Hi, we sell end-of-line packing machinery to food plants from our catalogue, and too many of those customers still stack by hand. I'd like our own four-axis palletizing robot arm, standing beside the conveyor. Plan on 300 a year. It has to carry 120 kg, gripper included, and reach 2.5 m from its turning axis to the axis of the tool flange. At 1.7 m out, the flange must get anywhere from 0.5 to 2 m above the floor. The loads are cartons and sacks up to 600 by 400 mm. They must stay level through the whole move, and the arm must hold them when the power fails.

For pace, I want at least 300° of swing at 100°/s, 90°/s at the arm's own joints and 250°/s for turning the carton. Plants run two shifts, so it should last ten million picks before a big repair. It may take no more than 1 m square of floor, on four M20 anchors, and weigh under 1,600 kg, so that the plant's own 2-tonne forklift can place it. There is dust and splashing: IP 54. The supply is 380 V three-phase, 9 kW. Our control cabinet stands apart and plugs in with two size 24 B connectors. Customers' grippers fit ISO 9409-1-125-6-M10 and need an 8 mm air tube and an eight-pole M12 socket.

In house we have sheet-metal work, welding, printing, turning, milling up to a large gantry, grinding, a paint line and assembly. Outside we have the usual suppliers: moulders, forges, foundries, extruders, heat treaters, gear and spring makers, and the catalogues for drives and bearings.

---

**What 120 kg at 2.5 m asks**

If the wrist is kept level by links, the payload acts on the arm as if it hung at the wrist pivot. That pivot is 2.02 m from the shoulder at full stretch, so the payload alone asks 120 × 9.81 × 2.02 = 2,380 N m. With the arm's own weight I estimate 6,100 N m at the shoulder and 2,070 N m at the elbow with the forearm level. For the swing I allow about 1,400 kg m², of which the payload is 120 × 2.504² = 752.

**Decisions**

1. **Keeping cartons level.** A powered tilt axis could do it, but that puts a fifth motor and brake at the far end, and level then depends on the control. I use two parallelograms instead: turret, lower arm, rear link and bell crank; then crank, forearm, front link and wrist. Their short sides are 550 and 340 mm. The lower arm leans at most 40° back and 84° forward, and the forearm stays between 102° below level and 33° above, so both parallelograms stay at least 20° from folding flat. At 33° the front link's lever is 340 × sin 21° = 122 mm, and the payload's 265 N m puts 2.2 kN in it. The link is cranked by 85 mm to pass the elbow, which bends its 60 × 40 × 4 tube to about 18 MPa.

2. **Arm lengths.** The shoulder stands 260 mm out and 1,035 mm up. The lower arm is 950 mm, the forearm 1,100 mm, and the flange axis is 225 mm beyond the wrist. The elbow opens to 160°, which gives 260 + 2,019 + 225 = 2,504 mm. A wrist of 200 mm would put a ninth less payload force in the front link, but fall 21 mm short of the reach.

3. **Where the elbow motor sits.** A push rod from the shoulder would keep its mass low, but adds another linkage with its own pivots. On the elbow, motor and reducer weigh 66 kg and cost up to 66 × 9.81 × 0.95 = 615 N m at the shoulder. I accept that, because of the next choice.

4. **Carrying the arm's weight.** The shoulder drive gives 4,900 N m rated, so 6,100 N m needs help. A counterweight 0.6 m behind the shoulder would need 2,450 / (9.81 × 0.6) = 416 kg, which breaks the mass limit. Two nested springs in a rocking barrel pull a rod on a 205 mm lever. Their force grows from 4.7 to 12 kN over 182 mm, and 12 kN × 0.205 m ≈ 2,450 N m with the arm fully forward. The drive's greatest share is then an estimated 3,900 N m, at about 60° forward, where the springs pull less.

5. **Swing with cables inside.** A motor on the first axis would force the leads outside, to wrap round the turret. I stand it 145 mm off-centre. It drives an 88-tooth gear with 28 teeth, on a hollow 39:1 reducer: 39 × 88 / 28 = 123:1. The leads rise through a fixed sleeve with an 80 mm bore.

6. **Drives.** Rated torque is motor torque × ratio × 80 to 85 % efficiency.

| Axis | Motor, ratio | Rated / peak, N m | Top speed |
|---|---|---|---|
| Swing | 35 N m, 123 | 3,400 / 8,500 | 120°/s |
| Shoulder | 35 N m, 171 | 4,900 / 12,000 | 105°/s |
| Elbow | 20 N m, 171 | 2,900 / 7,200 | 105°/s |
| Flange | 4 N m, 101 | 340 / 1,000 | 288°/s |

   The swing accelerates at 8,500 / 1,400 = 6.1 rad/s². A 600 × 400 mm carton of 120 kg has 5.2 kg m². The flange's rated 340 N m bring it to 250°/s (4.4 rad/s) in 5.2 × 4.4 / 340 = 0.07 s, leaving out the drive's own inertia and its loss of torque above rated speed.

7. **Stiff arms, light wrist.** The lower arm is a hollow ductile-iron beam, 120 mm wide with 11 mm side walls. About 3,400 N m at its outer window gives some 8 MPa, so stiffness sets its size. The forearm has 9 mm walls and tapers toward the wrist. The wrist housing is aluminium, since each kilogram there costs 20 N m at the shoulder.

8. **Pivots without play.** Play in a link would tilt the carton. Each link eye, the crank and the wrist has a pair of taper roller bearings with a ground spacer between the cones, so the nut is tightened on a solid stack.

9. **Foot and forklift.** The welded pedestal has a 900 mm square floor plate, a 450 mm column and eight gussets. The cast base on it has two fork tunnels, 122 mm wide and 81 mm high.

10. **Overruns.** On swing, shoulder and elbow, polyurethane buffers cushion slow overruns, with solid stops behind them. The swing's 45 mm pin bears the drive's peak force, 8,500 / 0.308 = 28 kN: 79 mm below its seat, that bends it to about 250 MPa, under the 335 MPa yield of S355. In a full-speed crash it bends and is replaced. A separate pin guards the second parallelogram.

**Making 300 a year**

- Base, turret, arms, crank, balancer barrel, link ends and wrist housing: sand castings. The number justifies patterns but not dies. They need draft, mostly 1.5°, and 3 mm of stock on machined faces. Turret and wrist are moulded on their sides.
- Pedestal: plasma- and laser-cut plate and sawn pipe, welded and stress-relieved, then the top plate is faced.
- Links: box tube, butt-welded to cast ends on milled spigots. The eyes are bored after welding.
- Pins, sleeves, spacers, axle, flange and the balancer's cap, rod and spring plate: turned, and ground where bearings, seals or presses need it.
- Gears: hobbed, case-hardened and ground in the bore.
- Springs: coiled, ground, shot-peened and preset.
- Brackets and plates: laser-cut, bent where needed. The battery cover is printed, and the stop blocks are sawn from flat bar.
- Bought: motors with brakes and encoders, reducers, bearings, seals, lock nuts, buffers, connectors, conduits and screws.

**Leads and air**

- The bundle is clamped under the base's deck and again on the turret. Between them it hangs in a loop in the pedestal and takes the ±165° as twist.
- A 42 mm conduit crosses shoulder and elbow near their axes. A 30 mm one follows the forearm to the wrist.
- The gripper's air outlet and M12 socket sit on a lug of the wrist housing.

**Assembly and service**

1. Weld and machine the pedestal and links.
2. Join turret, first reducer, cable sleeve and base; bolt the base down and lower in the first motor with its pinion.
3. Add shoulder reducer, lower arm and second motor, then the forearm, with the wrist's bearings and spacer already in its eye, and the elbow motor.
4. Fit crank, wrist and links. Each spacer is ground to its measured bearings before it goes in.
5. Close the balancer in a press. Hang it in with the arm 10° forward, where its rod points through the shoulder axis, and a split collar holding the rod out.
6. Fit buffers, harness and connector plate; grease, set the encoders with pins through the mastering holes, and test.

Each motor comes off outward with its gear. Its brake goes with it, so the lower arm or forearm could fall on the fitter. Before the shoulder's or the elbow's motor comes off, the lower arm is set 20° back, and an M20 × 150 bolt of class 12.9, which comes with the robot, goes through it into the turret's upper stop block, hand-tight. In that pose the weights ask less than 2,070 N m of the shoulder, with 120 kg still on the flange, and the springs add 6.3 kN × 0.141 m = 880 N m. At 206 mm that is at most 14.3 kN, which bends the bolt to about 500 MPa, under half its yield. For the elbow's motor, the forearm is also folded and let down on its stop with the brake release box. It rests there about 45° below level, with 2,070 × cos 45° = 1,460 N m, half of the drive's rated torque. If a joint can't be brought there, a crane must hold the arm first. Every reducer has a grease inlet and an outlet on opposite sides.

**Check against the brief**

- 120 kg: met on static torque at shoulder and elbow, with 3,900 of 4,900 and 2,070 of 2,900 N m.
- 2.5 m reach: met, at 2,504 mm.
- Flange 0.5 to 2 m high at 1.7 m: met. The lower arm stands 43° and 81° above level, the forearm 61° below and 13° above.
- Swing: met, 330°.
- Speeds: the drives are set for 120, 105 and 288°/s, within the motors' top rpm; to be tested under load. Above rated speed the motors give less than rated torque. At the shoulder's greatest load, 3,900 N m at 90°/s is 6.1 kW, which at 82 % efficiency asks 7.5 kW of a 5.5 kW motor, so only for part of a pick.
- 600 × 400 mm cartons, kept level: the links hold the flange level in every pose; the tilt from bending under load is to be tested.
- Holding in a power failure: spring-applied brakes on all four motors; to be tested. The shoulder's must hold 3,900 / 171 = 23 N m and the elbow's 2,070 / 171 = 12 N m; the motors' specification must still state a brake torque.
- Ten million picks: missed by the springs; the rest is to be tested, once the lives of reducers, bearings and twisting leads are worked out from the loads of a pick. The springs are calculated for 2 million cycles; life beyond that is an estimate. Each pick takes at least one, so they must be redesigned for ten million or more, at a lower stress that may ask for a longer barrel. It cannot grow wider, as the turret's cheeks leave its mouth 4 mm a side.
- Floor space: met, 900 mm square, with four holes for M20 anchors. The anchors' pull at the arm's peak overturning moment, and the concrete it asks for, have yet to be calculated.
- Mass: 1,300 kg budgeted (950 plus 350 for the pedestal). The castings may bring it to about 1,430 kg, still under 1,600; to be weighed.
- Forklift: tunnels provided; balance on the forks to be tested. A 2-tonne truck is rated at a load centre of 500 mm, so the robot's centre of mass in its transport pose must be known first.
- IP 54: missed inside the base, which is open underneath and round the cables. A gasketed box with cable glands must cover the connectors' live backs there; its room has to be worked out. Motors, plugs, pivots and gear rooms are sealed; to be tested.
- 380 V: the cabinet's drives take it, but the motors are 400 V types, so their top speed on it is to be tested. 9 kW: to be tested, since the motors add up to 16.4 kW and cannot all run at rating together. The control caps their joint draw at 9 kW, which may cost pace: the shoulder's 7.5 kW leaves at most 1.5 kW for the other three, so the speeds must be tested with the cap on.
- Gripper flange, air and M12 socket: met, with six M10 on a 125 mm circle, an 8 mm push-in fitting and eight poles.
- Cabinet connectors: open. The gripper's supply and signals come in by a round socket of their own, beside the two size 24 B ones. The buyer must agree to this third plug, or its eight cores must move into the 24 B inserts.
- 300 a year: the processes suit it, but large motor and reducer seats must be gauged one by one, and spacers are fitted individually.

**Still drawn with bare connector backs and short-lived springs**

The connector box and the new springs are not yet in the model that follows. Both hold up its release, as does the buyer's answer on the third plug.

design.py (build123d, millimetres) builds the pieces and their assembly, and ends with product, the parts list, where each made piece names the folder of its shop programs. Its other words: bodies: what moves as one, the first standing still; joins: how the copies of a body hold; joints: a tree, each at 0 in the pose drawn; loops: pins that close a linkage; couples: gears, screws, belts and cables; springs: their two ends; cables: drawn only; order: each copy with the way it comes from, and how far; show: about six seconds of the product at work; stands: false if it is held, hung or bolted down; mounted: what a wall, door or bench holds; yearly: how many are made in a year; spec: the ratings, loads, sizes and flows of such a product; drives: what moves each axis; tools: tool points with their payload; unit: two parts of one bought reducer or screw. Part 1 of 5:

FILE: design.py
"""Four-axis palletizing robot, 120 kg at 2.5 m, on its welded pedestal.

Axis 1 is the z axis, the arm reaches along +x, and the motors stand out on the near side, -y. Every piece of
the arm keeps the product's y, and an angle in the side view runs from +x toward +z.
"""

import math
from bisect import bisect
from functools import cache
from itertools import accumulate
from typing import NamedTuple

from build123d import *


UP, DOWN, NEAR, FAR, REAR, FRONT = (0, 0, 1), (0, 0, -1), (0, -1, 0), (0, 1, 0), (-1, 0, 0), (1, 0, 0)
FOOTED = (Align.CENTER, Align.CENTER, Align.MIN)


def polar(radius, angle, centre=(0, 0)):
    return centre[0] + radius * math.cos(math.radians(angle)), centre[1] + radius * math.sin(math.radians(angle))


def at_y(point, y):
    """A point of the side view, at that depth."""
    return point[0], y, point[1]


def flat_ring(circle, count, z, start=0, centre=(0, 0)):
    """Points on a level pitch circle."""
    return [(*polar(circle / 2, start + 360 * k / count, centre), z) for k in range(count)]


def side_ring(circle, count, y, start=0, centre=(0, 0)):
    """Points on a pitch circle of the side view."""
    return [at_y(polar(circle / 2, start + 360 * k / count, centre), y) for k in range(count)]


def quartered(x, y, z):
    return [(a * x, b * y, z) for a in (-1, 1) for b in (-1, 1)]


DRILL_POINT, JIG_POINT = 140, 118  # degrees, of the mill's drills and of the drill press's


class Holes(NamedTuple):
    """Like holes: where they enter, the way out of the metal, and the length at full size (of the thread, if tapped)."""

    points: list
    out: tuple
    d: float
    depth: float
    pitch: float = 0  # tapped, if given
    through: bool = False
    reamed: bool = False
    spot: tuple = ()  # diameter of a spot face or counterbore whose floor is at the points, and the metal over it
    tip: float = DRILL_POINT
    sink: float = 0  # chamfer at the mouth

    @property
    def core(self):
        """The drill's diameter."""
        return round(self.d - self.pitch - self.reamed * (0.2 if self.d < 13 else 0.5) + 0.01, 1)

    @property
    def drilled(self):
        """Length of the drilled hole at its full diameter."""
        return self.depth + (0 if self.through else 3 * self.pitch)

    @property
    def run_out(self):
        """How far the drill goes beyond a machine reamer; on the drill press the reamer goes to the bottom."""
        return 2 * (self.reamed and self.tip == DRILL_POINT)


class Rim(NamedTuple):
    """The edge of a round machined face: its diameter, its middle, the way out of the metal."""

    d: float
    point: tuple
    out: tuple


# ---- Shop standards
DRAFT = 1.5  # degrees, on the patterns
STOCK = 3  # on machined faces of castings
LEAD_IN = 1  # chamfer on seats and shaft ends
EDGE_BREAK = 1  # chamfer on the cut edges that a hand meets, as wide as cast and plasma-cut outlines stray
FINE_BREAK = 0.5  # the same on holes, and on laser-cut pieces that are too long for the tumbler
PRESS = 0.07  # interference of pressed pins
CUP_GRIP, LINER_GRIP = 0.03, 0.05  # of bearing cups (N7), and of thin bushes and drawn cups
DOWEL_GRIP, SHANK_GRIP = 0.01, 0.03  # of dowels (m6) and of the diamond pin's shank (r6), in reamed holes
SLIP, PILOT_PLAY = 0.04, 0.02  # play of slip fits, and of pilots and bearing pins in their H7 seats, taken off the shaft
SQUEEZE = 0.2  # of O-rings in faces, and of the gasket
COARSE = {4: 0.7, 5: 0.8, 6: 1, 8: 1.25, 10: 1.5, 12: 1.75, 16: 2, 20: 2.5}
CLEAR = {4: 4.5, 5: 5.5, 6: 6.6, 8: 9, 10: 11, 12: 13.5, 16: 17.5, 20: 22}
GREASE_PORT = (8, 1)  # M8 x 1, for taper threads
MASTER_D = 6  # reamed holes that line up across each joint, in the pose as drawn, for the pin that sets the encoders' zero


def tapped(points, out, d, depth, through=False, **more):
    return Holes(points, out, d, depth, COARSE[d], through, **more)


def clearance(points, out, d, depth, **more):
    return Holes(points, out, CLEAR[d], depth, through=True, **more)


def grease_ports(points, out, wall):
    return Holes(points, out, GREASE_PORT[0], wall, GREASE_PORT[1], True)


def mastering(point, out, depth, through=False):
    return Holes([point], out, MASTER_D, depth, through=through, reamed=True, tip=JIG_POINT)


def boss_rims(d, centre, y, parting):
    """The near and the far rim of a drafted boss that is d across at the parting."""
    return [Rim(round(d - 2 * abs(end - parting) * math.tan(math.radians(DRAFT)), 1), at_y(centre, end), out) for end, out in zip(y, (NEAR, FAR))]


# ---- Axes, and the pose
SHOULDER = (260, 1035)
LOWER_ARM, LOWER_ANGLE = 950, 123
FOREARM, FORE_ANGLE = 1100, 4
CRANK_REAR = polar(550, 150)  # short side of the first parallelogram
CRANK_FRONT = polar(340, 54)  # short side of the second
AXIS_4, FLANGE_DROP = 225, 222  # from the wrist pivot
ELBOW = polar(LOWER_ARM, LOWER_ANGLE, SHOULDER)
WRIST = polar(FOREARM, FORE_ANGLE, ELBOW)
HORN = (SHOULDER[0] + CRANK_REAR[0], SHOULDER[1] + CRANK_REAR[1])
REAR_PIVOT = (ELBOW[0] + CRANK_REAR[0], ELBOW[1] + CRANK_REAR[1])
FRONT_PIVOT = (ELBOW[0] + CRANK_FRONT[0], ELBOW[1] + CRANK_FRONT[1])
WRIST_PIVOT = (WRIST[0] + CRANK_FRONT[0], WRIST[1] + CRANK_FRONT[1])
SWING, LEAN_BACK, LEAN_FORWARD, ELBOW_SHUT, ELBOW_OPEN, FLANGE_TURN = 165, 40, 84, 25, 160, 360  # ranges
FORE_LIMITS = (-102, 33)  # the controller keeps the forearm's own angle between these, over 20 degrees from where its parallelogram lies flat
PAYLOAD = 120  # kg


# ---- Servo motors, with brake and absolute encoder
class Motor(NamedTuple):
    frame: float
    length: float
    flange: float  # its thickness
    spigot: float
    circle: float
    screw: int
    shaft: float
    shaft_length: float
    key: tuple  # DIN 6885 A: width, height, length, depth in the shaft
    end_screw: tuple  # in the shaft's end: thread, its depth
    plug: float  # across its two angled connectors


LARGE = Motor(180, 290, 18, 114.3, 200, 12, 42, 113, (12, 8, 80, 5), (10, 24), 32)  # axes 1 and 2
MEDIUM = Motor(130, 330, 12, 110, 145, 8, 22, 57, (6, 6, 40, 3.5), (8, 21), 26)  # axis 3
SMALL = Motor(80, 200, 8, 70, 90, 6, 19, 35, (6, 6, 22, 3.5), (6, 16), 16)  # axis 4
SPIGOT_LENGTH, SPIGOT_SEAT = 3, 6
NAMEPLATE, NAMEPLATE_Z, MOTOR_LABEL, MOTOR_LABEL_Z = (42, 62, 0.5), (234, 234, 260), (38, 42, 0.5), 142  # on the motors of axes 1 to 3; on the last of them


# ---- Cycloidal reducers, along their own z from the input end
class Reducer(NamedTuple):
    pilot: float  # of the case
    flange: float
    flange_from: float
    flange_to: float
    case: float  # its length
    circle: float  # of the case's screws
    screws: int
    screw: int
    output: float  # pilot of the output
    length: float  # to the output's face
    output_circle: float
    output_screws: int
    output_screw: int
    bore: float
    pin_circle: float
    pin: float
    module: float  # of the first stage
    teeth: tuple  # of its sun and of each of its three planets
    planets: tuple  # z from, z to
    lip: tuple  # outside and width of the lip seal between case and output
    seal: tuple  # bore and cord of the O-ring in the output's face, inside its screws

    @property
    def ratio(self):
        return 1 + RING_PINS * self.teeth[1] // self.teeth[0]


RING_PINS = 40
BASE_GEAR = Reducer(380, 552, 30, 46, 98, 496, 24, 12, 330, 117, 280, 16, 16, 132, 350, 14, 2, (60, 57), (0, 11), (360, 9), (98, 3))  # hollow, 39:1
# Axes 2 and 3, 171:1. The planets lie just behind the output's closed face, so that the slim sun stands beyond the end of the motor's shaft.
ARM_GEAR = Reducer(284, 325, 55, 80, 110, 304, 16, 12, 245, 125, 204, 12, 16, 62, 260, 12, 2, (12, 51), (103, 114), (270, 10), (70, 3))
WRIST_GEAR = Reducer(140, 184, 45, 61, 61, 166, 12, 6, 110, 65, 61, 8, 10, 21, 116, 5, 1, (18, 45), (0, 7), (125, 6), (42, 2))  # 101:1
PILOT_DEPTH, OUTPUT_DEPTH = 20, 10
MOTOR_TO_GEAR = 35  # from a motor's flange to the arm reducer
OUTPUT_SCREW_ANGLES = [120 * k + 60 + 15 * (j - 1.5) for k in range(3) for j in range(4)]  # of the arm reducer: four between each two planets
INPUT_SCREWS = (55, 110, 70)  # lengths of the screws through the input gears of axes 2, 3 and 4
GALLERY = (118, 22.5)  # grease way into the first reducer's output: radius, angle
PORT_D, PORT_SEAL = 6, (10, 2)  # a grease way through an output's face, and the O-ring round it

# ---- Pedestal
PLATE_T = 30
TOP_T = PLATE_T - STOCK  # the top plate is faced flat once the pedestal is welded
FLOOR_SIDE, FLOOR_CORNER, ANCHOR_PITCH, ANCHOR_D = 900, 50, 750, 24
COLUMN_D, COLUMN_WALL, COLUMN_H = 450, 12, 303
COLUMN_OPENING = 400  # in both plates
GUSSET_T, GUSSET_OFFSET, GUSSET_TOP, GUSSET_FOOT = 20, 115, 335, 395
GUSSET_ROOT = math.sqrt((COLUMN_D / 2) ** 2 - GUSSET_OFFSET**2)
GUSSET_OUTLINE = [(0, 0), (GUSSET_FOOT - GUSSET_ROOT, 0), (GUSSET_TOP - GUSSET_ROOT, COLUMN_H), (0, COLUMN_H)]
TOP_CORNER = 30
BASE_Z = PLATE_T + COLUMN_H + TOP_T

# ---- Base
FOOT_SIDE, FOOT_TOP, FOOT_CORNER = 700, 408, 8  # its corners are cut off like the top plate's, and rounded
BODY_TOP, BODY_END, BODY_SIDE, BASE_WALL = 565, 290, 166, 14  # half lengths of the body and of its flanks
NOSE_X, NOSE_HALF, NOSE_Z, NOSE_OPENING = -384, 192, (378, 590), (320, 165)
NOSE_MID = sum(NOSE_Z) / 2
NECK_D, NECK_TOP, OUTPUT_1_Z, DECK_Z = 400, 600, 585, 548
FORK_Y, FORK_Z = (NOSE_HALF + BASE_WALL, 328), (468, 549)  # tunnels for a fork lift
STOP_PAD, STOP_SLOT_Z = (-355, -240, 125, 615), 592  # the two lugs on the nose: x from, x to, half width, top; floor of the slot between them
GALLERY_MOUTH, MASTER_1, MASTER_1_BOSS = (214, 576), polar(266, 45), (34, 598)  # radius, z; place; across, top
LABEL_AT, LABEL = (-325, 520), (55, 38, 0.8)  # type plate on the nose's near side
BOLT_NEAR, BOLT_FAR, DOWEL_AT, JACK_AT, DOWEL_D = 230, 318, 275, 305, 16
DOWEL_DEPTH = 24  # bored in the foot
SLEEVE_D, SLEEVE_BORE, SLEEVE_COLLAR, SLEEVE_TOP = 90, 80, (108, 6), 778
SLEEVE_PLAY = 0.1  # the collar lies so far under the reducer's seat, and the output seal presses it down
EARTH_AT, EARTH_BOSS = (NOSE_X + 30, -142, NOSE_MID + 48), 26  # inside the nose
BASE_BOLTS = quartered(BOLT_NEAR, BOLT_FAR, FOOT_TOP - 2) + quartered(BOLT_FAR, BOLT_NEAR, FOOT_TOP - 2)
BASE_WASHER = (37, 21, 4)  # EN 14399-6; it makes the grip 50, more than the bolt's plain shank of 48
DOWELS = [(s * DOWEL_AT, s * DOWEL_AT, BASE_Z) for s in (-1, 1)]

# ---- Connector plate, laid out from its middle as seen from behind
PANEL, PANEL_T, GASKET_T = (380, 206), 4, 2
GASKET_GAP = GASKET_T * (1 - SQUEEZE)
PANEL_SCREWS = [(y, z) for y in (-176, -74, -50, 50, 74, 176) for z in (-93, 93)] + [(-176, 0), (176, 0)]
SOCKETS, SOCKET_CUTOUT, SOCKET_SCREWS = [(-125, -5), (-47, -5)], (36, 112), (32, 130)  # size 24 B bulkhead housing
BATTERY_AT, BATTERY_BOX, BATTERY_SCREWS, BATTERY_WALL = (45, 0), (42, 66, 22), (-70, 42), 2.5
BATTERY_WINDOW = (28, 46, 0.8)  # sunk panel in its cover
SIGNAL_AT, SIGNAL_D = (135, 4), 20
AIR_AT, AIR_D = (135, -48), 16

# ---- Turret
TURRET_PARTING = 0  # it is moulded on its side
FLANGE_D, FLANGE_Z, DRUM_D, DRUM_TOP = 556, (672, 698), 450, 765
GEAR_ROOM_D, GEAR_ROOM_TOP = 372, 752
MODULE, PINION_TEETH, WHEEL_TEETH = 2.5, 28, 88
BACKLASH = 0.25  # of the pair, half from each gear: the flanks stay as hardened, and this takes up their distortion
WHEEL_Z, WHEEL_BORE, WHEEL_SCREWS = (722, 746), 112, (136, 6, 6)  # circle, count, size
PINION_Z, PINION_FACE, PINION_HUB, END_WASHER = (721, 826), 28, 60, (56, 8)
MOTOR_1_ANGLE, MOTOR_1_Z, MOTOR_1_PLATE, MOTOR_1_NECK = 256, 835, (188, 17), (150, 100)
MOTOR_1 = polar(MODULE * (PINION_TEETH + WHEEL_TEETH) / 2, MOTOR_1_ANGLE)
NEAR_CHEEK, FAR_CHEEK, CHEEK_TOP, FLOOR_Z = (-48, -22), (182, 208), 1093, (738, DRUM_TOP)
TRUNNION, TRUNNION_BOSS = (-350, 1015), 80
NEAR_CHEEK_OUTLINE = [(-275, FLOOR_Z[0]), (130, FLOOR_Z[0]), (SHOULDER[0], CHEEK_TOP)]
ARCH = [(-160, 852), (-160, 995), (15, 995), (80, 905), (80, 852)]  # the leads leave through it
SLEEVE_ARCH, CLAMP_Z = (132, 806), 829  # the cheek bridges the sleeve: across, top; the leads' clamp on that bridge
FAR_CHEEK_OUTLINE = [(-305, FLOOR_Z[0]), (20, FLOOR_Z[0]), (-180, 1040), (-182, HORN[1]), (-243, HORN[1] + 23), (-465, 1030)]
CHEEK_RIB = [(-305, FLOOR_Z[0]), (-398, 910), (-372, 910), (-294, FLOOR_Z[1] + 3), (-205, FLOOR_Z[1] + 3), (-205, FLOOR_Z[0])]
RIB_SWEEP = 70  # radius on which the rib runs into the floor
BARREL_D, BARREL_Y, BARREL_RECESS = 344, -195, 312
COLLAR_D, COLLAR_Y, SHROUD_D = 388, (-62, 14), 332
SHOULDER_MOTOR_Y = -120
SHOULDER_GEAR_Y = SHOULDER_MOTOR_Y + MOTOR_TO_GEAR
BREAST_X, BREAST_Y, BREAST_Z, BREAST_WALL = 86, -185, 805, 30  # the flared stand under the barrel
BREAST = [(BREAST_X, 725), (340, 725), (340, 930), (170, 930), (BREAST_X, 882)]  # its side view, up to the motor
BREAST_ROOM = [(40, 775), (300, 775), (300, 900), (176, 900), (40, 822)]
APRON = [(100, 780), (400, 952), (100, 952)]  # its straight front
HOOD_BEVEL = [(BARREL_Y, 1010), (-140, 850)]  # (y, z): the barrel's mouth is cut back under the motor
PLUG_RELIEF, PLUG_NOTCH = (108, -82), (150, 234)  # for a hand on the first motor's plugs, the barrel is flattened to this x and y, and its hood is open between these angles
STOP_2_RADIUS, STOP_2_X, STOP_2_TOP = 228, (215, 305), 1288
STOP_2_LOW_X, STOP_2_RIB_X = (208, 267), (246, 294)  # the lower buffer's block, and its rib, which clears the arm with that buffer crushed
MARK_ANGLE, MASTER_2_RADIUS = 137, 205  # mastering lug
MARK_WEDGE = [(180, 147), (220, 145), (236, 118), (185, 116)]  # its corners, by radius and angle
# A loose M20 x 150 bolt locks the lower arm 20 degrees back while a motor is off: radius, angle on the turret, angle on the arm
LOCK_RADIUS, LOCK_ON_TURRET, LOCK_ON_ARM = 206, 90, -20
GREASE_RADIUS, OUTLET_AT = 118, polar(95, 120)  # inlet beside the shoulder's motor; outlet over a planet of each arm reducer
OUTLET_1 = (264, 724)  # grease drain of the first axis's gear room, in the drum's wall: angle, z
ROOF_OUTLET = polar(150, 70)  # open while that room is filled, until the grease covers pinion and centre gear
LEAD_CLIP_AT, LEAD_CLIP_TURN = (58, -134), 45  # screw of the clip for the shoulder motor's leads: up the stand's slope, y; its turn toward the arch
POST_AT, POST_PAD = (-226, -86, DRUM_TOP + 10), (56, 46)  # upright that the leads are tied to; its pad
CONDUIT_PLATE_AT = (-280, 802)  # one on the outside of each cheek

# ---- Lower arm, along its own x from the shoulder
ARM_Y, ARM_PARTING, ARM_WALL, ARM_EDGES = (20, 140), 55, 11, (16, 28)
HUB_D, HEAD_D, HEAD_RIM_Y = 344, 354, -17
ARM_WAIST = [(150, 134), (800, 98)]  # x, half depth
ARM_BLENDS = (300, 400)
WINDOWS, WINDOW = (310, 585), (150, 55)
EDGE_PAD, EDGE_PAD_X, EDGE_PAD_Y = (90, 9), 650, (30, 116)  # one on each edge under the head: long, high
ARM_PLATE, ARM_POCKET_D, CASE_ROOM_D = 28, 244, 294
ROD_LUG_RADIUS, ROD_LUG_ANGLE = 205, 102
ROD_LUG, FORK_GAP, FORK_OUTSIDE, FORK_BOSS = polar(ROD_LUG_RADIUS, ROD_LUG_ANGLE), 38, (26, 124), 76
ROD_PIN_D, ROD_PIN_Y, ROD_SCREW = 35, (50, 120), (12, 90)  # the stepped pin that clamps the rod end's ball
FORK_SLOT = (206, polar(ROD_LUG_RADIUS + 54, ROD_LUG_ANGLE))  # diameter, centre; it clears the rod end with a buffer crushed
STOP_2_LUG, STOP_2_LUG_D, STOP_2_LUG_Y, STOP_2_WEB_Y = polar(STOP_2_RADIUS, 112), 60, -14, ARM_Y[0] + 4
STOP_3_RADIUS, STOP_3_ANGLE, STOP_3_PAD, STOP_3_Y = 229, 159, (74, 92, 18), (-14, -7)  # about the head: the pad, and how far it lies forward; its face, its slot's floor
MASTER_3, MASTER_3_LUG = (177, 122), (44, 44)  # radius and angle about the head; its lug
HEAD_RELIEF = (284, 110, (-100, -45, 10))  # under the front link the head is stepped down: outside this diameter, to this y, over these angles
COVER_D, COVER_T, COVER_CIRCLE = 278, 2, 262
AXLE_BOSS_D, AXLE_STUB = 124, (60, 48)

# ---- Forearm, along its own x from the elbow
ELBOW_MOTOR_Y = -110
ELBOW_GEAR_Y = ELBOW_MOTOR_Y + MOTOR_TO_GEAR
FORE_PARTING, FORE_WALL = -42, 9
FORE_HUB_D, FORE_HUB_Y, FORE_RECESS_D, FORE_RIM_D, FORE_RIM_Y = 336, -120, 262, 370, -54
FORE_ROWS = [  # x, underside, top, near side, far side, fullness
    (95, -128, 128, -114, -25, 5),
    (270, -106, 110, -110, -19, 5),
    (490, -79, 90, -92, 10, 5),
    (700, -62, 76, -72, 36, 5),
    (900, -56, 66, -60, 52, 5),
    (1090, -54, 54, -54, 54, 5),
]
FORE_HOLLOW, FORE_WINDOWS, FORE_WINDOW = (190, 1000), (340, 620, 895), (110, 48)
FORE_PAD = MEDIUM.frame + 6  # square, faced for the motor
NOSE_D, NOSE_Y = 124, 60  # the eye at the wrist
STOP_3_LUG_ANGLES, STOP_3_LUG_D = (160, 331), 40  # one meets a buffer when the elbow opens, the other when it folds
# Two lugs reach over the lower arm's head, with buffers for the pin in the crank: angle, length along the radius, side of the buffer
LINKAGE_LUGS = ((STOP_3_LUG_ANGLES[0], 44, -1), (349, 70, 1))
LINKAGE_LUG_Y, LINKAGE_BUFFER_Y = 12, -3
HUB_LUG = [(5, 170), (30, 218), (112, 218), (112, 130)]  # on top of the hub

# ---- Bell crank, about the elbow
CRANK_Y, CRANK_PARTING, CRANK_HUB_D, CRANK_HUB_Y = (178, 222), 190, 160, (147, 238)
CRANK_OUTLINE = [(-490, 241), (-62, 30), (62, -30), (232, 254), (175, 304), (50, 196), (-150, 200), (-330, 236), (-457, 307)]
CRANK_POCKET = [(-180, 130), (-70, 92), (25, 92), (25, 160), (-180, 175)]
CRANK_PAD = (95, 62, -27)  # the rear boss runs on as a pad, and ends in a step: long, wide, its angle
BOSS_D, BOSS_Y = 90, (176, 226)  # of the crank's and the horn's pins
# The linkage's stop: a pin in the crank that the forearm's buffers meet 2 degrees beyond its limits, whatever the shoulder does
LINKAGE_STOP, LINKAGE_BOSS_D, LINKAGE_BOSS_Y = polar(STOP_3_RADIUS, 40), 100, (BOSS_Y[0], CRANK_HUB_Y[1])
LINKAGE_RIB, LINKAGE_RIB_Y = 84, (180, 234)  # carries the pin's twist from its boss to the hub: wide; from, to
LINKAGE_PIN_D, LINKAGE_PIN_HEAD, LINKAGE_PIN_TIP, LINKAGE_PIN_Y = 60, (68, 6), (50, 80), -12  # head and tip: across, long
CRANK_CLIP, CLIP_PAD_D = (-38, 128), 34  # pad for the conduit's clip, level with the hub's far face


# ---- Pivots
class Taper(NamedTuple):
    """ISO 355 taper roller bearing."""

    bore: float
    outside: float
    width: float
    cone: float
    cup: float
    shoulder: float  # bore of the rib that the cup stands against
    abutment: float  # largest ring on the cone's small end that clears its cage

    @property
    def seat(self):
        return self.outside - CUP_GRIP


LINK_BEARING, WRIST_BEARING, CRANK_BEARING = Taper(30, 62, 17.25, 16, 14, 54, 37), Taper(50, 90, 21.75, 20, 17, 80, 58), Taper(60, 110, 23.75, 22, 19, 100, 70)
LINK_SEAL, WRIST_SEAL, LARGE_SEAL = (45, 62, 8), (70, 90, 10), (90, 110, 12)  # DIN 3760
LINK_NUT, WRIST_NUT, CRANK_NUT = (30, 1.5, 44, 10.7), (50, 1.5, 70, 14), (60, 2, 80, 17)  # GUK, self-locking: thread, pitch, outside, height
EYE_D, EYE_W, EYE_GAP, EYE_RIB, EYE_SEAL_ROOM = 84, 62, 2, 4, 9
PIN_HEAD, PIN_CORE, PIN_SOCKET, LINK_CAP, CRANK_CAP = (58, 6), 23, (12, 10), (62, 7), (110, 10)  # socket: across its flats, deep
CRANK_RIB, CRANK_SEAL_ROOM = 8, 14
WRIST_SEAL_ROOM, WRIST_SOCKET = 12, (17, 14)
SPACER_PLAY = 1.5  # round a spacer's collar, in the rib that is bored with the seats
FITTING_STOCK = 0.45  # on each face of a spacer, which is ground to suit its bearings: their tolerances ask for up to 0.7 more than the drawn length

# ---- Links
REAR_TUBE, FRONT_TUBE, TUBE_WALL, TUBE_CORNER = (70, 50), (60, 40), 4, 8  # in the side view, across it
# Each end is butt-welded to its tube through the whole wall, on a milled spigot that backs the root. A low land sets the root gap and melts in.
SPIGOT, SPIGOT_PLAY, SPIGOT_CORNER = 20, 0.2, 5
ROOT_GAP, ROOT_LAND, WELD_BEVEL = 3, 1, 6  # the bevel is of 45 degrees; the weld that fills the groove is dressed flush
REAR_NECK = 105
FRONT_NECK, FRONT_RISE, FRONT_KNEE = 215, 85, 70
LINK_PAD, LINK_PAD_X = (80, 40, 10), (420, 450)  # on each link's near side; from the first eye of the rear and of the front link
REAR_LINK_Y = BOSS_Y[1] + EYE_GAP + EYE_W / 2
FRONT_LINK_Y = BOSS_Y[0] - EYE_GAP - EYE_W / 2

# ---- Wrist housing, about its pivot
CHEEK_Y, WRIST_BOSS_D, WRIST_PAD_Y = (64, 102), 124, 104
SLEEVE_FLANGE, SLEEVE_SCREWS = (100, 6), (86, 6)  # across, thick; circle, count
WRIST_HORN_Y = FRONT_LINK_Y - EYE_W / 2 - EYE_GAP
POT_D, POT_Z, POT_ROOM, MOTOR_4_Z = 192, (-177, -62), (132, -80), -50
MOTOR_4_PAD = (SMALL.frame + 4, 12)  # square, corner radius
WRIST_WEB_Z = (-126, -100)
WRIST_CHEEK_OUTLINE = [(75, -130), (240, -130), (240, -85)]
WRIST_HORN_OUTLINE = [(277, 120), (260, -75)]
WRIST_WINDOW = [(35, 55), (152, 185), (172, 20)]
# ISO 9409-1-125-6-M10 tool flange
TOOL_D, TOOL_T, TOOL_CIRCLE, TOOL_RECESS, TOOL_DOWEL, TOOL_PILOT = 160, 25, 125, (80, 8), 10, (36, 4)
FLANGE_PIN, FLANGE_PIN_AT, FLANGE_PIN_SUNK = (8, 20), polar(46, 180), 9  # the pilot centres the flange on the reducer, and this diamond pin only clocks it
MASTER_4_ANGLE, MASTER_4_Z = 60, -165  # radial holes in pot and flange, for a gauge with two pins

# ---- Balancer, along its own z from the trunnions
BALANCER_Y = sum(ARM_Y) / 2
BALANCER_D, BALANCER_WALL, BALANCER_Z, BALANCER_ROUND = 184, 8, (-300, 235), 32
BALANCER_END = (112, 4)  # raised disc on the closed end: across, high
MOUTH_D, MOUTH_LENGTH, MOUTH_SCREWS, CAP_SPIGOT, CAP_FLANGE = 196, 30, (181, 12), (166, 8), 16
TRUNNION_D, TRUNNION_SHANK, TRUNNION_HEAD, TRUNNION_PAD = 35, 55, (66, 5), (70, 100)
TRUNNION_DOME = (112, 70)  # the pad's foot on the barrel: across, from the axis
NEEDLE, NEEDLE_SUNK, THRUST_WASHER = (35, 42, 16), 0.5, (35, 52, 1.5)  # HK3516.2RS
TRUNNION_PLAY = 0.3  # at each thrust washer; together more than the widths of turret, pins, washers and barrel can add up to
# The rod runs in two self-lubricating bushes in a sleeve that is packed with grease. They carry the spring plate clear of the barrel.
# The front bush lies behind the end that the cap squeezes, so that it keeps its running play.
ROD_D, BUSH, WIPER = 30, (38, 40), (30, 40, 7)  # bush: outside, length
GUIDE_D, GUIDE_SEAT, GUIDE_Z = 62, 55, (20, 243)  # the sleeve, and its end that is pressed into the cap
BUSH_SUNK, GUIDE_RELIEF = 58, (39, 2)  # depth of the front bush; the free bore before it: across, length of its lead-in
ROD_FLATS = (27, 16)  # for a spanner, outside the wiper's reach
ROD_END = dict(bore=25, ball=31, eye=60, width=22, reach=94, thread=24, pitch=2, shank=34)
SPRING_PLATE, SPRING_SEAT, SPRING_PILOT = (152, 16), -183, 8  # each spring stands on a pilot so high at both ends
OUTER_SPRING, INNER_SPRING = (160, 17, 12, 630), (120, 13, 14, 555)  # outside, wire, coils, free length; wound to opposite hands
ROD_EYE = polar(ROD_LUG_RADIUS, LOWER_ANGLE + ROD_LUG_ANGLE, SHOULDER)
ROD_REACH = math.dist(TRUNNION, ROD_EYE)
BALANCER_TILT = math.degrees(math.atan2(ROD_EYE[1] - TRUNNION[1], ROD_EYE[0] - TRUNNION[0]))
SPRING_TOP = BALANCER_Z[1] - CAP_SPIGOT[1]
THROAT_Z = SPRING_TOP - 20  # the cored mouth is bored out down to here

# ---- Stops and harness
# The buffers meet 2 to 4 degrees beyond the ranges and cushion a slow overrun; the blocks behind them sit in slots or are cast on.
# The first axis's pin bears the drive's peak torque (28 kN) unharmed. At full speed and reach (3 kJ) it bends by about 30 degrees, at 80 kN, and is changed.
BUFFER = (30, 20, 8, 12)  # across, high, thread, its length
STOP_1_RADIUS, STOP_SCREW, STOP_SCREW_X = 308, 12, 18
STOP_BLOCK, ELBOW_BLOCK = (60, 50, 60, 41), (58, 40, 45, 27)  # long, wide, high, height of the buffers
STOP_PIN_D, STOP_PIN_Z, STOP_EAR, STOP_EAR_Z = 45, 618, 94, (712, 782)  # the pin and its lower end; the turret's ear for it
STOP_LOCK_SEAT = (20, 2)  # spot face for the head of the pin's cross screw: across, deep
MAIN_CONDUIT, FORE_CONDUIT, BUNDLE, THICK_CABLE_D, MEDIUM_CABLE_D, THIN_CABLE_D = 42, 30, 40, 17, 13, 8
CLIP_W, CLIP_T, CLIP_EAR, LEAD_PAIR = 26, 2, 14, 25  # the pair: a thick and a thin lead side by side
HOLDER_WALL, HOLDER_FOOT, HOLDER_RIBS = 5, 8, (2, 2, 12)  # of the conduits' clips; the two ribs: high, wide, apart
CONDUIT_END = (3, 12, 4)  # sleeve on a conduit's cut end: wall, length on the conduit, length of its rounded mouth
BRACKET_T, BRACKET_CORNER = 4, 3


class Bracket(NamedTuple):
    """A bent angle: its foot along +x, its upright along +z."""

    foot: float
    high: float
    width: float
    thick: float
    bend: float  # its inner radius
    screw: int
    screws: list  # (x, y) in the foot
    holes: list  # (y, z) in the upright, for a clip's screw or for cable ties


POST = Bracket(88, 258, 40, 8, 15, 8, [(52, 0), (74, 0)], [(0, z) for z in (72, 112, 172, 232)])
FORE_BRACKET = Bracket(56, 48, 40, BRACKET_T, 4, 6, [(22, 0), (44, 0)], [(0, 30)])
LOOP_LEAN = 25  # its holder leans back toward the elbow's loop, which so keeps a radius of three diameters
CONDUIT_PLATE, CONDUIT_PLATE_MID, CONDUIT_PLATE_SCREWS, CONDUIT_PLATE_CLIP = (140, 96), (-50, 0), [(0, -22), (0, 22)], (-104, 34)


# ======================================================================== Features that many pieces share


def side(y):
    """The side view's plane at that depth: sketch x is x, sketch y is z."""
    return Plane((0, y, 0), FRONT, NEAR)


def facing(point, out):
    return Plane(point, z_dir=out).location


def outline(corners, radius=0):
    with BuildSketch() as sketch:
        Polygon(*corners, align=None)
        if radius:
            fillet(sketch.vertices(), radius)
    return upright(sketch.sketch)


def upright(sketch):
    face = sketch.faces()[0]
    return face if face.normal_at().Z > 0 else -face


def disc(d, centre=(0, 0)):
    return Face(Wire.make_circle(d / 2)).moved(Pos(*centre))


def oblong(length, width, centre=(0, 0), corner=0):
    """A rectangle with round corners; without a corner radius, a slot with round ends."""
    with BuildSketch() as sketch:
        with Locations(centre):
            RectangleRounded(length, width, corner) if corner else SlotOverall(length, width)
    return upright(sketch.sketch)


def octagon(flats, corner):
    with BuildSketch() as sketch:
        Rectangle(flats, flats)
        chamfer(sketch.vertices(), corner)
    return upright(sketch.sketch)


def belt(*circles):
    """The outline that a belt takes round circles (centre, radius), given anticlockwise."""
    spans = []
    for (a, ra), (b, rb) in zip(circles, circles[1:] + circles[:1]):
        out = math.degrees(math.atan2(b[1] - a[1], b[0] - a[0]) - math.acos((ra - rb) / math.dist(a, b)))
        spans.append((polar(ra, out, a), polar(rb, out, b)))
    with BuildSketch() as sketch:
        with BuildLine():
            for (start, end), (following, _) in zip(spans, spans[1:] + spans[:1]):
                Line(start, end)
                TangentArc(end, following, tangent=Vector(end) - Vector(start))
        make_face()
    return upright(sketch.sketch)


def blended(faces, radius):
    """Outlines run into one, with each corner rounded; radius may be a function of the corner."""
    with BuildSketch() as sketch:
        add(faces)
        sharp = []
        for vertex in sketch.vertices():
            spot = Vector(vertex)
            ways = [e.tangent_at(0 if (e @ 0 - spot).length < 1e-4 else 1) for e in sketch.edges() if min((e @ t - spot).length for t in (0, 1)) < 1e-4]
            if len(ways) == 2 and ways[0].cross(ways[1]).length > 0.02:
                sharp.append(spot)
        for spot in sharp:
            fillet(sketch.vertices().sort_by_distance(spot)[0], radius(spot) if callable(radius) else radius)
    return upright(sketch.sketch)


def prism(face, plane, length, edge=0, draft=DRAFT):
    """An outline drawn off a plane with draft, its far edge rounded."""
    with BuildPart() as part:
        extrude(plane * face, length, dir=plane.z_dir, taper=draft)
        if edge:
            fillet(part.faces().sort_by(Axis(plane.origin, plane.z_dir))[-1].edges(), edge)
    return part.part


def slab(face, y, parting=None, edges=(0, 0)):
    """An outline of the side view from y[0] to y[1], drafted both ways from the parting, or straight without one."""
    with BuildPart() as part:
        if parting is None:
            extrude(side(y[1]) * face, y[1] - y[0], dir=NEAR)
        else:
            if y[0] < parting:
                extrude(side(parting) * face, parting - y[0], dir=NEAR, taper=DRAFT)
            if y[1] > parting:
                extrude(-(side(parting) * face), y[1] - parting, dir=FAR, taper=DRAFT)
        for end, radius in zip((0, -1), edges):
            if radius:
                fillet(part.faces().filter_by(Axis.Y).sort_by(Axis.Y)[end].edges(), radius)
    return part.part


def level(z, out=UP):
    return Plane((0, 0, z), FRONT, out)


def block(x, y, z, edge=0):
    with BuildPart() as part:
        with Locations((x[0], y[0], z[0])):
            Box(x[1] - x[0], y[1] - y[0], z[1] - z[0], align=(Align.MIN,) * 3)
        if edge:
            fillet(part.edges(), edge)
    return part.part


def contour(steps):
    """Corners (radius, height) of a half section given as (diameter, height) or (diameter, height, chamfer)."""
    points, corners = [Vector(s[0] / 2, s[1]) for s in steps], []
    for k, (step, point) in enumerate(zip(steps, points)):
        ends = (points[k - 1], points[(k + 1) % len(points)])
        corners += [point + (end - point).normalized() * step[2] for end in ends] if len(step) > 2 else [point]
    return [(round(p.X, 4), round(p.Y, 4)) for p in corners]


def turned(steps, point=(0, 0, 0), out=UP, rounds=()):
    """A half section revolved about the line through point along out; rounds: (corner's number, radius)."""
    with BuildPart() as part:
        with BuildSketch(Plane.XZ) as section:
            Polygon(*contour(steps), align=None)
            for k, radius in rounds:
                fillet(section.vertices().sort_by_distance((steps[k][0] / 2, steps[k][1]))[0], radius)
        revolve(axis=Axis.Z)
    return part.part.moved(facing(point, out))


def rod(d, heights, point=(0, 0, 0), out=UP):
    return Solid.make_cylinder(d / 2, heights[1] - heights[0]).moved(facing(point, out) * Pos(0, 0, heights[0]))


def pin_y(d, y, centre=(0, 0)):
    return rod(d, y, at_y(centre, 0), FAR)


def cut(*shapes):
    add([solid for shape in shapes for solid in shape.solids()], mode=Mode.SUBTRACT)


def seat(d, depth, point, out, lead=LEAD_IN):
    """Bores a seat with its lead-in."""
    cut(turned([(0, 0), (d + 2 * lead, 0), (d, -lead), (d, -depth), (0, -depth)], point, out))


def face_off(d, point, out, over=STOCK + 1):
    """Takes the stock off a round face."""
    cut(rod(d, (0, over), point, out))


def rim_chamfer(rim):
    """The ring that breaking a rim takes away."""
    return turned([(rim.d - 4 * EDGE_BREAK, EDGE_BREAK), (rim.d + EDGE_BREAK, -1.5 * EDGE_BREAK), (rim.d + EDGE_BREAK, EDGE_BREAK)], rim.point, rim.out)


def break_rims(*rims):
    cut(*map(rim_chamfer, rims))


def drill(*groups):
    tools = []
    for holes in groups:
        over = holes.spot[1] if holes.spot else 0.5 * (not holes.reamed)
        mouth = [(0, over), (holes.spot[0], over), (holes.spot[0], 0), (holes.d, 0)] if holes.spot else [(0, over), (holes.d, over)]
        if holes.sink:
            mouth = [(0, over), (holes.d + 2 * (holes.sink + over), over), (holes.d, -holes.sink)]
        steps = [*mouth, (holes.d, -holes.depth)]
        if holes.through:
            steps.append((0, -holes.depth))
        else:
            core, length = holes.core, holes.drilled + holes.run_out
            steps += [(core, -holes.depth), (core, -length)] if length > holes.depth else []
            steps.append((0, -length - core / 2 / math.tan(math.radians(holes.tip / 2))))
        tool = turned(steps)
        tools += [tool.moved(facing(point, holes.out)) for point in holes.points]
    cut(*tools)


def section(x, y0, y1, z0, z1, n, mid):
    """A full, rounded outline across X, widest at height mid, from where both halves lean in by the draft."""
    y, half, edges = (y0 + y1) / 2, (y1 - y0) / 2, []
    for high in (z1 - mid, z0 - mid):
        lean = math.tan(math.radians(DRAFT + 1)) * abs(high)
        turns = [k * math.pi / 400 for k in range(401)]
        rise = [abs(math.sin(t)) ** (2 / n) if 0 < k < 400 else 0 for k, t in enumerate(turns)]
        fine = [Vector(x, y + (half - lean * r) * math.copysign(abs(math.cos(t)) ** (2 / n), math.cos(t)), mid + high * r) for t, r in zip(turns, rise)]
        run = [0, *accumulate((b - a).length for a, b in zip(fine, fine[1:]))]
        spots = [(bisect(run, s := run[-1] * k / 20) - 1, s) for k in range(1, 20)]
        points = [fine[0], *(fine[i] + (fine[i + 1] - fine[i]) * ((s - run[i]) / (run[i + 1] - run[i])) for i, s in spots), fine[-1]]
        ways = [Vector(0, -lean, way * high).normalized() * (run[-1] / 20) for way in (1, -1)]
        edges.append(Edge.make_spline(points, ways, parameters=list(range(21)), scale=False))
    return Wire(edges)


def row_at(rows, x):
    """The row at x, on curves that pass through the given rows and never overshoot them."""
    rates = [[(v - u) / (b[0] - a[0]) for u, v in zip(a, b)] for a, b in zip(rows, rows[1:])]
    slopes = [rates[0], *([2 * p * q / (p + q) if p * q > 0 else 0 for p, q in zip(a, b)] for a, b in zip(rates, rates[1:])), rates[-1]]
    k = min(max(bisect([r[0] for r in rows], x) - 1, 0), len(rows) - 2)
    h = rows[k + 1][0] - rows[k][0]
    t = (x - rows[k][0]) / h
    return [(1 + 2 * t) * (1 - t) ** 2 * a + t * (1 - t) ** 2 * h * p + t * t * (3 - 2 * t) * b + t * t * (t - 1) * h * q for a, b, p, q in zip(rows[k], rows[k + 1], slopes[k], slopes[k + 1])]


def beam(rows, parting, span, wall=0, count=12):
    """A beam lofted along x through rows, parted at that y; with wall, the room inside it."""
    wires = []
    for k in range(count):
        x, low, high, near, far, n = row_at(rows, span[0] + (span[1] - span[0]) * k / (count - 1))
        wires.append(side(0) * section(x, low + wall, high - wall, wall - far, -near - wall, n, -parting))
    return Solid.make_loft(wires)


def gear_outline(teeth):
    """Involute teeth of 20 degrees, the first on +x."""
    pitch = MODULE * teeth / 2
    base, tip, root = pitch * math.cos(math.radians(20)), pitch + MODULE, pitch - 1.25 * MODULE
    involute = lambda r: math.tan(math.acos(base / r)) - math.acos(base / r)
    half = lambda r: math.degrees((math.pi * MODULE - BACKLASH) / 4 / pitch + involute(pitch) - involute(max(r, base)))
    start = max(root, base)
    radii = [start + (tip - start) * t for t in (0, 0.15, 0.4, 0.7, 1)]
    edges = []
    for k in range(teeth):
        mid, following = 360 * k / teeth, 360 * (k + 1) / teeth
        for way in (-1, 1):
            edges.append(Edge.make_spline([Vector(*polar(r, mid + way * half(r))) for r in radii]))
            if start > root:
                edges.append(Edge.make_line(polar(root, mid + way * half(root)), polar(start, mid + way * half(root))))
        edges.append(Edge.make_three_point_arc(polar(tip, mid - half(tip)), polar(tip, mid), polar(tip, mid + half(tip))))
        edges.append(Edge.make_three_point_arc(polar(root, mid + half(root)), polar(root, (mid + following) / 2), polar(root, following - half(root))))
    return upright(Face(Wire(edges)))


# ======================================================================== Pedestal

TOP_CLAMPS = flat_ring(580, 4, PLATE_T)  # for the sunk screws that hold it while it is faced
TOP_PLATE_HOLES = dict(
    clamping=Holes(TOP_CLAMPS, UP, 8, PLATE_T, through=True),
    sunk=Holes(TOP_CLAMPS, UP, 16, 9, tip=JIG_POINT),
    bolts=tapped([(x, y, TOP_T) for x, y, _ in BASE_BOLTS], UP, 20, TOP_T, True),
    dowels=Holes([(x, y, TOP_T) for x, y, _ in DOWELS], UP, DOWEL_D, TOP_T, through=True, reamed=True),
)
ANCHORS = Holes(quartered(ANCHOR_PITCH / 2, ANCHOR_PITCH / 2, PLATE_T), UP, ANCHOR_D, PLATE_T, through=True, sink=FINE_BREAK)


def make_floor_plate():
    with BuildPart() as plate:
        with BuildSketch() as plan:
            Rectangle(FLOOR_SIDE, FLOOR_SIDE)
            chamfer(plan.vertices(), FLOOR_CORNER)
            Circle(COLUMN_OPENING / 2, mode=Mode.SUBTRACT)
        extrude(amount=PLATE_T)
        chamfer(plate.faces().sort_by(Axis.Z)[-1].outer_wire().edges(), EDGE_BREAK)
        drill(ANCHORS)
    return plate.part


def make_column():
    with BuildPart() as column:
        with BuildSketch():
            Circle(COLUMN_D / 2)
            Circle(COLUMN_D / 2 - COLUMN_WALL, mode=Mode.SUBTRACT)
        extrude(amount=COLUMN_H)
    return column.part


def make_gusset():
    with BuildPart() as gusset:
        with BuildSketch():
            Polygon(*GUSSET_OUTLINE, align=None)
        extrude(amount=GUSSET_T)
        chamfer(gusset.faces().sort_by(Axis.X)[-1].edges(), FINE_BREAK)
    return gusset.part


def top_plate_plan():
    with BuildSketch() as plan:
        Rectangle(FOOT_SIDE, FOOT_SIDE)
        chamfer(plan.vertices(), TOP_CORNER)
        Rectangle(-NOSE_X, PANEL[0], align=(Align.MAX, Align.CENTER))  # tongue under the base's nose
        Circle(COLUMN_OPENING / 2, mode=Mode.SUBTRACT)
    return upright(plan.sketch)


def make_top_plate():
    with BuildPart() as plate:
        extrude(top_plate_plan(), TOP_T)
        chamfer([edge for face in plate.faces().filter_by(Axis.Z) for edge in face.outer_wire().edges()], EDGE_BREAK)
        drill(*TOP_PLATE_HOLES.values())
    return plate.part


# ======================================================================== Base

GALLERY_START, GALLERY_WAY = (*polar(GALLERY_MOUTH[0], GALLERY[1]), GALLERY_MOUTH[1]), (*polar(1, GALLERY[1]), 0)
NECK_RIM = Rim(NECK_D, (0, 0, NECK_TOP), UP)
BASE_HOLES = dict(
    bolts=clearance(BASE_BOLTS, UP, 20, FOOT_TOP - BASE_Z, spot=(40, 3)),
    jacks=tapped(quartered(JACK_AT, JACK_AT, FOOT_TOP), UP, 10, FOOT_TOP - BASE_Z + STOCK, True),
    output=clearance(flat_ring(BASE_GEAR.output_circle, BASE_GEAR.output_screws, DECK_Z + 2, 11.25), DOWN, 16, OUTPUT_1_Z - DECK_Z + STOCK, spot=(26, 3)),
    drains=Holes(flat_ring(BASE_GEAR.output + 30, 4, NECK_TOP + STOCK, 45), UP, 8, NECK_TOP + STOCK - DECK_Z, through=True),
    panel=tapped([(NOSE_X, -across, NOSE_MID + up) for across, up in PANEL_SCREWS], REAR, 5, 12),
    stop=tapped([(s * STOP_SCREW_X - STOP_1_RADIUS, 0, STOP_SLOT_Z) for s in (-1, 1)], UP, STOP_SCREW, STOP_SLOT_Z - NOSE_MID - NOSE_OPENING[1] / 2 + 0.5, True),
    nipple=Holes([GALLERY_START], GALLERY_WAY, GREASE_PORT[0], 8, GREASE_PORT[1]),
    gallery=Holes([GALLERY_START], GALLERY_WAY, GREASE_PORT[0] - GREASE_PORT[1], GALLERY_MOUTH[0] - GALLERY[0] + 1, tip=JIG_POINT),
    riser=Holes([(*polar(*GALLERY), OUTPUT_1_Z)], UP, PORT_D, OUTPUT_1_Z - GALLERY_MOUTH[1]),
    master=mastering((*MASTER_1, MASTER_1_BOSS[1]), UP, 16),
    earth=tapped([EARTH_AT], REAR, 6, 12, spot=(16, 2)),
    clip=tapped([(-215, -35, DECK_Z)], DOWN, 8, 19),
)


def stop_block_holes(size):
    _, wide, high, buffers = size
    return dict(screws=clearance([(s * STOP_SCREW_X, 0, high) for s in (-1, 1)], UP, STOP_SCREW, high), buffers=tapped([(0, -wide / 2, buffers)], NEAR, BUFFER[2], wide, True))


def base_plan(inset=0):
    end, flank, wide, nose = BODY_END - inset, BODY_SIDE - inset / 2, FOOT_SIDE / 2 - 1 - inset, NOSE_HALF - inset / 2
    half = [(end, -nose), (end, nose), (flank, wide), (-flank, wide)]
    return outline(half + [(-x, -y) for x, y in half], 14)


def foot_plan():
    return blended([octagon(FOOT_SIDE + 2, TOP_CORNER)], FOOT_CORNER)

@cache
def base_body():
    """The base as its pattern gives it, drawn upward off the underside."""
    low = BASE_Z - STOCK
    with BuildPart() as base:
        add(prism(foot_plan(), level(low), FOOT_TOP - low, 6))
        add(prism(base_plan(), level(low), BODY_TOP - low, 10, 1))
        add(slab(outline([(NOSE_X - STOCK, NOSE_Z[0]), (-110, NOSE_Z[0]), (-110, NOSE_Z[1]), (NOSE_X - STOCK, NOSE_Z[1])], 2), (-NOSE_HALF, NOSE_HALF)))
        add(turned([(0, BODY_TOP - 5), (NECK_D + 24, BODY_TOP - 5), (NECK_D + 24, BODY_TOP), (NECK_D + 1, BODY_TOP + 12), (NECK_D, NECK_TOP + STOCK), (0, NECK_TOP + STOCK)]))
        x0, x1, half, top = STOP_PAD
        add(prism(oblong(x1 - x0, 2 * half, ((x0 + x1) / 2, 0), 20), level(NOSE_Z[1] - 1), top - NOSE_Z[1] + 1, 6))
        add(prism(disc(MASTER_1_BOSS[0], MASTER_1), level(BODY_TOP - 2), MASTER_1_BOSS[1] - BODY_TOP + 2, 3))
        add(prism(oblong(40, 28, (GALLERY_MOUTH[0] - 20, 0), 5).rotate(Axis.Z, GALLERY[1]), level(BODY_TOP - 2), GALLERY_MOUTH[1] - BODY_TOP + 16, 3))
    return base.part


@cache
def base_hollows():
    """Cored rooms: the middle with the nose, the two pockets under the flanks, the fork tunnels, the reducer's seat."""
    low, wide, high = BASE_Z - 20, NOSE_OPENING[0] / 2, NOSE_OPENING[1] / 2
    inner = BODY_END - BASE_WALL - 4
    rooms = [block((-inner, inner), (-NOSE_HALF, NOSE_HALF), (low - 20, DECK_Z), 16), block((NOSE_X - 40, 40 - inner), (-wide, wide), (NOSE_MID - high, NOSE_MID + high), 12)]
    flanks = prism(base_plan(BASE_WALL + 2), level(low), FORK_Z[0] - BASE_WALL - low, 0, 0)
    for y in (FORK_Y, (-FORK_Y[1], -FORK_Y[0])):
        rooms.append(flanks & block((-FOOT_SIDE, FOOT_SIDE), y, (low - 20, FORK_Z[0] - BASE_WALL), 8))
        rooms.append(block((-BODY_END - 30, BODY_END + 30), y, FORK_Z, 8))
    seat_d, floor = BASE_GEAR.output - 2 * STOCK, OUTPUT_1_Z + STOCK
    rooms.append(turned([(0, DECK_Z - 10), (SLEEVE_BORE, DECK_Z - 10), (SLEEVE_BORE, floor), (seat_d, floor), (seat_d, NECK_TOP + 20), (0, NECK_TOP + 20)]))
    return rooms


@cache
def base_casting():
    with BuildPart() as base:
        add(base_body())
        for room in base_hollows():
            cut(room)
        x, y, z = EARTH_AT
        add(block((x - 2, x + EARTH_BOSS), (-NOSE_OPENING[0] / 2 - 8, y + EARTH_BOSS / 2), (z - EARTH_BOSS / 2, z + EARTH_BOSS / 2), 3))
    return base.part


def make_base():
    with BuildPart() as base:
        add(base_casting())
        cut(block((-FOOT_SIDE, FOOT_SIDE), (-FOOT_SIDE, FOOT_SIDE), (BASE_Z - 10, BASE_Z)), block((NOSE_X - 10, NOSE_X), (-FOOT_SIDE, FOOT_SIDE), (BASE_Z + 1, NECK_TOP)))
        for axis in (Axis.Z, Axis.X):  # round the foot and the nose
            chamfer(base.faces().filter_by(axis).sort_by(axis)[0].outer_wire().edges(), EDGE_BREAK)
        face_off(NECK_D + 10, (0, 0, NECK_TOP), UP)
        break_rims(NECK_RIM)
        cut(block((NOSE_X, STOP_PAD[1] + 5), (-STOP_BLOCK[1] / 2 - SLIP, STOP_BLOCK[1] / 2 + SLIP), (STOP_SLOT_Z, STOP_PAD[3] + 1)))
        seat(BASE_GEAR.output, NECK_TOP - OUTPUT_1_Z, (0, 0, NECK_TOP), UP)
        seat(SLEEVE_COLLAR[0], SLEEVE_COLLAR[1], (0, 0, OUTPUT_1_Z), UP)
        for point in DOWELS:
            seat(DOWEL_D, DOWEL_DEPTH, point, DOWN)
        drill(*BASE_HOLES.values())
    return base.part


def stop_block(size):
    with BuildPart() as stop:
        with BuildSketch():
            Rectangle(*size[:2])
        extrude(amount=size[2])
        drill(*stop_block_holes(size).values())
    return stop.part


def make_stop_block():
    return stop_block(STOP_BLOCK)


def make_elbow_stop_block():
    return stop_block(ELBOW_BLOCK)


# ======================================================================== Turret

SHOULDER_SEAT_Y = SHOULDER_GEAR_Y + ARM_GEAR.flange_from
CHEEK_T = NEAR_CHEEK[1] - NEAR_CHEEK[0]
TRUNNION_SEATS = ((at_y(TRUNNION, NEAR_CHEEK[0]), NEAR), (at_y(TRUNNION, FAR_CHEEK[1]), FAR))
STOP_2_Y = (COLLAR_Y[1] + STOP_2_LUG_Y) / 2 - 4
STOP_2_RISE = STOP_2_RADIUS * math.sin(math.radians(110))
STOP_PIN_AT, STOP_LOCK_Z = (STOP_1_RADIUS, 0, STOP_EAR_Z[0]), STOP_EAR_Z[1] - 20
MASTER_2 = polar(MASTER_2_RADIUS, MARK_ANGLE, SHOULDER)
MARK_Y = (COLLAR_Y[0] + 8, STOP_2_LUG_Y - 6)
STAND_SLOPE = math.degrees(math.atan2(BREAST[3][1] - BREAST[4][1], BREAST[3][0] - BREAST[4][0]))
LEAD_CLIP_SEAT = Pos(at_y(BREAST[4], NEAR_CHEEK[1])) * Rot(0, -STAND_SLOPE, 0) * Rot(DRAFT, 0, 0) * Pos(LEAD_CLIP_AT[0], LEAD_CLIP_AT[1] - NEAR_CHEEK[1], 0) * Rot(0, 0, 180 + LEAD_CLIP_TURN)  # on its draft
FLANGE_RIM, HORN_RIMS = Rim(FLANGE_D, (0, 0, FLANGE_Z[0]), DOWN), boss_rims(BOSS_D + 2, HORN, BOSS_Y, FAR_CHEEK[0])
TURRET_HOLES = dict(
    case=tapped(flat_ring(BASE_GEAR.circle, BASE_GEAR.screws, FLANGE_Z[0], 7.5), DOWN, 12, 17),
    jacks=tapped(flat_ring(FLANGE_D - 30, 4, FLANGE_Z[1], 15), UP, 8, FLANGE_Z[1] - FLANGE_Z[0] + STOCK, True),
    grease_1=grease_ports([(*polar(DRUM_D / 2 + 2, OUTLET_1[0]), OUTLET_1[1])], (*polar(1, OUTLET_1[0]), 0), (DRUM_D - GEAR_ROOM_D) / 2 + 3),
    roof=grease_ports([(*ROOF_OUTLET, DRUM_TOP)], UP, DRUM_TOP - GEAR_ROOM_TOP),
    motor_1=tapped(flat_ring(LARGE.circle, 4, MOTOR_1_Z, 45, MOTOR_1), UP, LARGE.screw, 22),
    post=tapped([(POST_AT[0] + x, POST_AT[1] + y, POST_AT[2]) for x, y in POST.screws], UP, POST.screw, 14),
    shoulder=tapped(side_ring(ARM_GEAR.circle, ARM_GEAR.screws, SHOULDER_SEAT_Y, 11.25, SHOULDER), FAR, 12, 20),
    motor_2=tapped(side_ring(LARGE.circle, 4, SHOULDER_MOTOR_Y, 45, SHOULDER), NEAR, LARGE.screw, 20),
    grease_2=grease_ports(side_ring(2 * GREASE_RADIUS, 1, SHOULDER_MOTOR_Y + 4, 0, SHOULDER), NEAR, MOTOR_TO_GEAR - 8),
    clamp=tapped([(-CLIP_EAR - BUNDLE / 2, NEAR_CHEEK[1], CLAMP_Z)], FAR, 8, CHEEK_T, True),
    lead_clip=tapped([tuple(LEAD_CLIP_SEAT.position)], tuple(Plane(LEAD_CLIP_SEAT).z_dir), 8, 19),
    lock=clearance([(STOP_1_RADIUS + STOP_EAR / 2 - STOP_LOCK_SEAT[1], 0, STOP_LOCK_Z)], FRONT, 10, (STOP_EAR - STOP_PIN_D) / 2, spot=STOP_LOCK_SEAT),
    master_1=mastering((*MASTER_1, FLANGE_Z[1] + 1), UP, FLANGE_Z[1] - FLANGE_Z[0] + 1, True),
    master_2=mastering(at_y(MASTER_2, MARK_Y[0]), NEAR, MARK_Y[1] - MARK_Y[0], True),
    arm_lock=tapped([at_y(polar(LOCK_RADIUS, LOCK_ON_TURRET, SHOULDER), COLLAR_Y[1] - 2)], FAR, 20, 28),
    buffers=tapped([(x[0], STOP_2_Y, SHOULDER[1] + s * STOP_2_RISE) for x, s in ((STOP_2_LOW_X, -1), (STOP_2_X, 1))], REAR, BUFFER[2], 15),
    near_plate=tapped([at_y((CONDUIT_PLATE_AT[0] + x, CONDUIT_PLATE_AT[1] + z), NEAR_CHEEK[0]) for x, z in CONDUIT_PLATE_SCREWS], NEAR, 6, CHEEK_T, True),
    far_plate=tapped([at_y((CONDUIT_PLATE_AT[0] + x, CONDUIT_PLATE_AT[1] + z), FAR_CHEEK[1]) for x, z in CONDUIT_PLATE_SCREWS], FAR, 6, CHEEK_T, True),
)


def reducer_room(centre, motor_y, mouth_y, motor):
    """The cored room for an arm reducer, and the hole for its motor's shaft."""
    floor, room, hole = motor_y + MOTOR_TO_GEAR - 4, ARM_GEAR.pilot - 2 * STOCK, motor.spigot - 2 * STOCK
    return turned([(0, motor_y - 30), (hole - 4, motor_y - 30), (hole, floor), (room, floor), (room, mouth_y), (0, mouth_y)], at_y(centre, 0), FAR, [(3, 5)])


def flare(d, foot, knee, blend):
    """The stand's outside or inside: round the first axis, upright from foot, then leaning out by 45 degrees."""
    return turned([(0, foot), (d, foot), (d, knee), (d + 2 * (SHOULDER[1] - knee), SHOULDER[1]), (0, SHOULDER[1])], rounds=[(2, blend)])


def stand_pocket():
    return flare(DRUM_D - 4 - 2 * BREAST_WALL, DRUM_TOP, BREAST_Z + 12, 50) & slab(outline(BREAST_ROOM, 16), (BREAST_Y + BREAST_WALL, NEAR_CHEEK[1] - BREAST_WALL - 4), edges=(14, 14))


def turret_stand():
    """The flared stand: a box that is closed against the near cheek, open to the rear, and stands on the drum's wall."""
    root = NEAR_CHEEK[1]
    with BuildPart() as stand:
        add(flare(DRUM_D - 4, DRUM_TOP - 15, BREAST_Z, 60))
        add(slab(outline(APRON), (BREAST_Y - 5, root), root))
        add(slab(outline(BREAST, 12), (BREAST_Y, root), root, (6, 0)), mode=Mode.INTERSECT)
        cut(stand_pocket())
    return stand.part


def turret_barrel():
    """The shoulder's barrel, with the hood round its motor."""
    root, floor, mouth = NEAR_CHEEK[1], SHOULDER_MOTOR_Y + 4, BARREL_Y - 5
    with BuildPart() as barrel:
        steps = [(0, BARREL_Y), (BARREL_D, BARREL_Y), (BARREL_D + 8, COLLAR_Y[0] - 18), (COLLAR_D - 2, COLLAR_Y[0]), (COLLAR_D + 1, root), (COLLAR_D, COLLAR_Y[1]), (0, COLLAR_Y[1])]
        add(turned(steps, at_y(SHOULDER, 0), FAR, [(1, 6), (2, 20), (3, 12), (5, 5)]))
        cut(prism(outline([*HOOD_BEVEL, (BARREL_Y - 20, HOOD_BEVEL[1][1]), (BARREL_Y - 20, HOOD_BEVEL[0][1])]), Plane.YZ, 2 * SHOULDER[0], 0, 0))
        cut(turned([(0, mouth), (BARREL_RECESS + 4, mouth), (BARREL_RECESS, floor), (0, floor)], at_y(SHOULDER, 0), FAR, [(2, 8)]))
        cut(slab(outline([SHOULDER, *[polar(BARREL_D, angle, SHOULDER) for angle in PLUG_NOTCH]]), (mouth, floor), mouth))
        cut(slab(oblong(80, BARREL_D, (PLUG_RELIEF[0] - 37, SHOULDER[1]), 5), (mouth, PLUG_RELIEF[1]), mouth, (0, 4)))
    return barrel.part
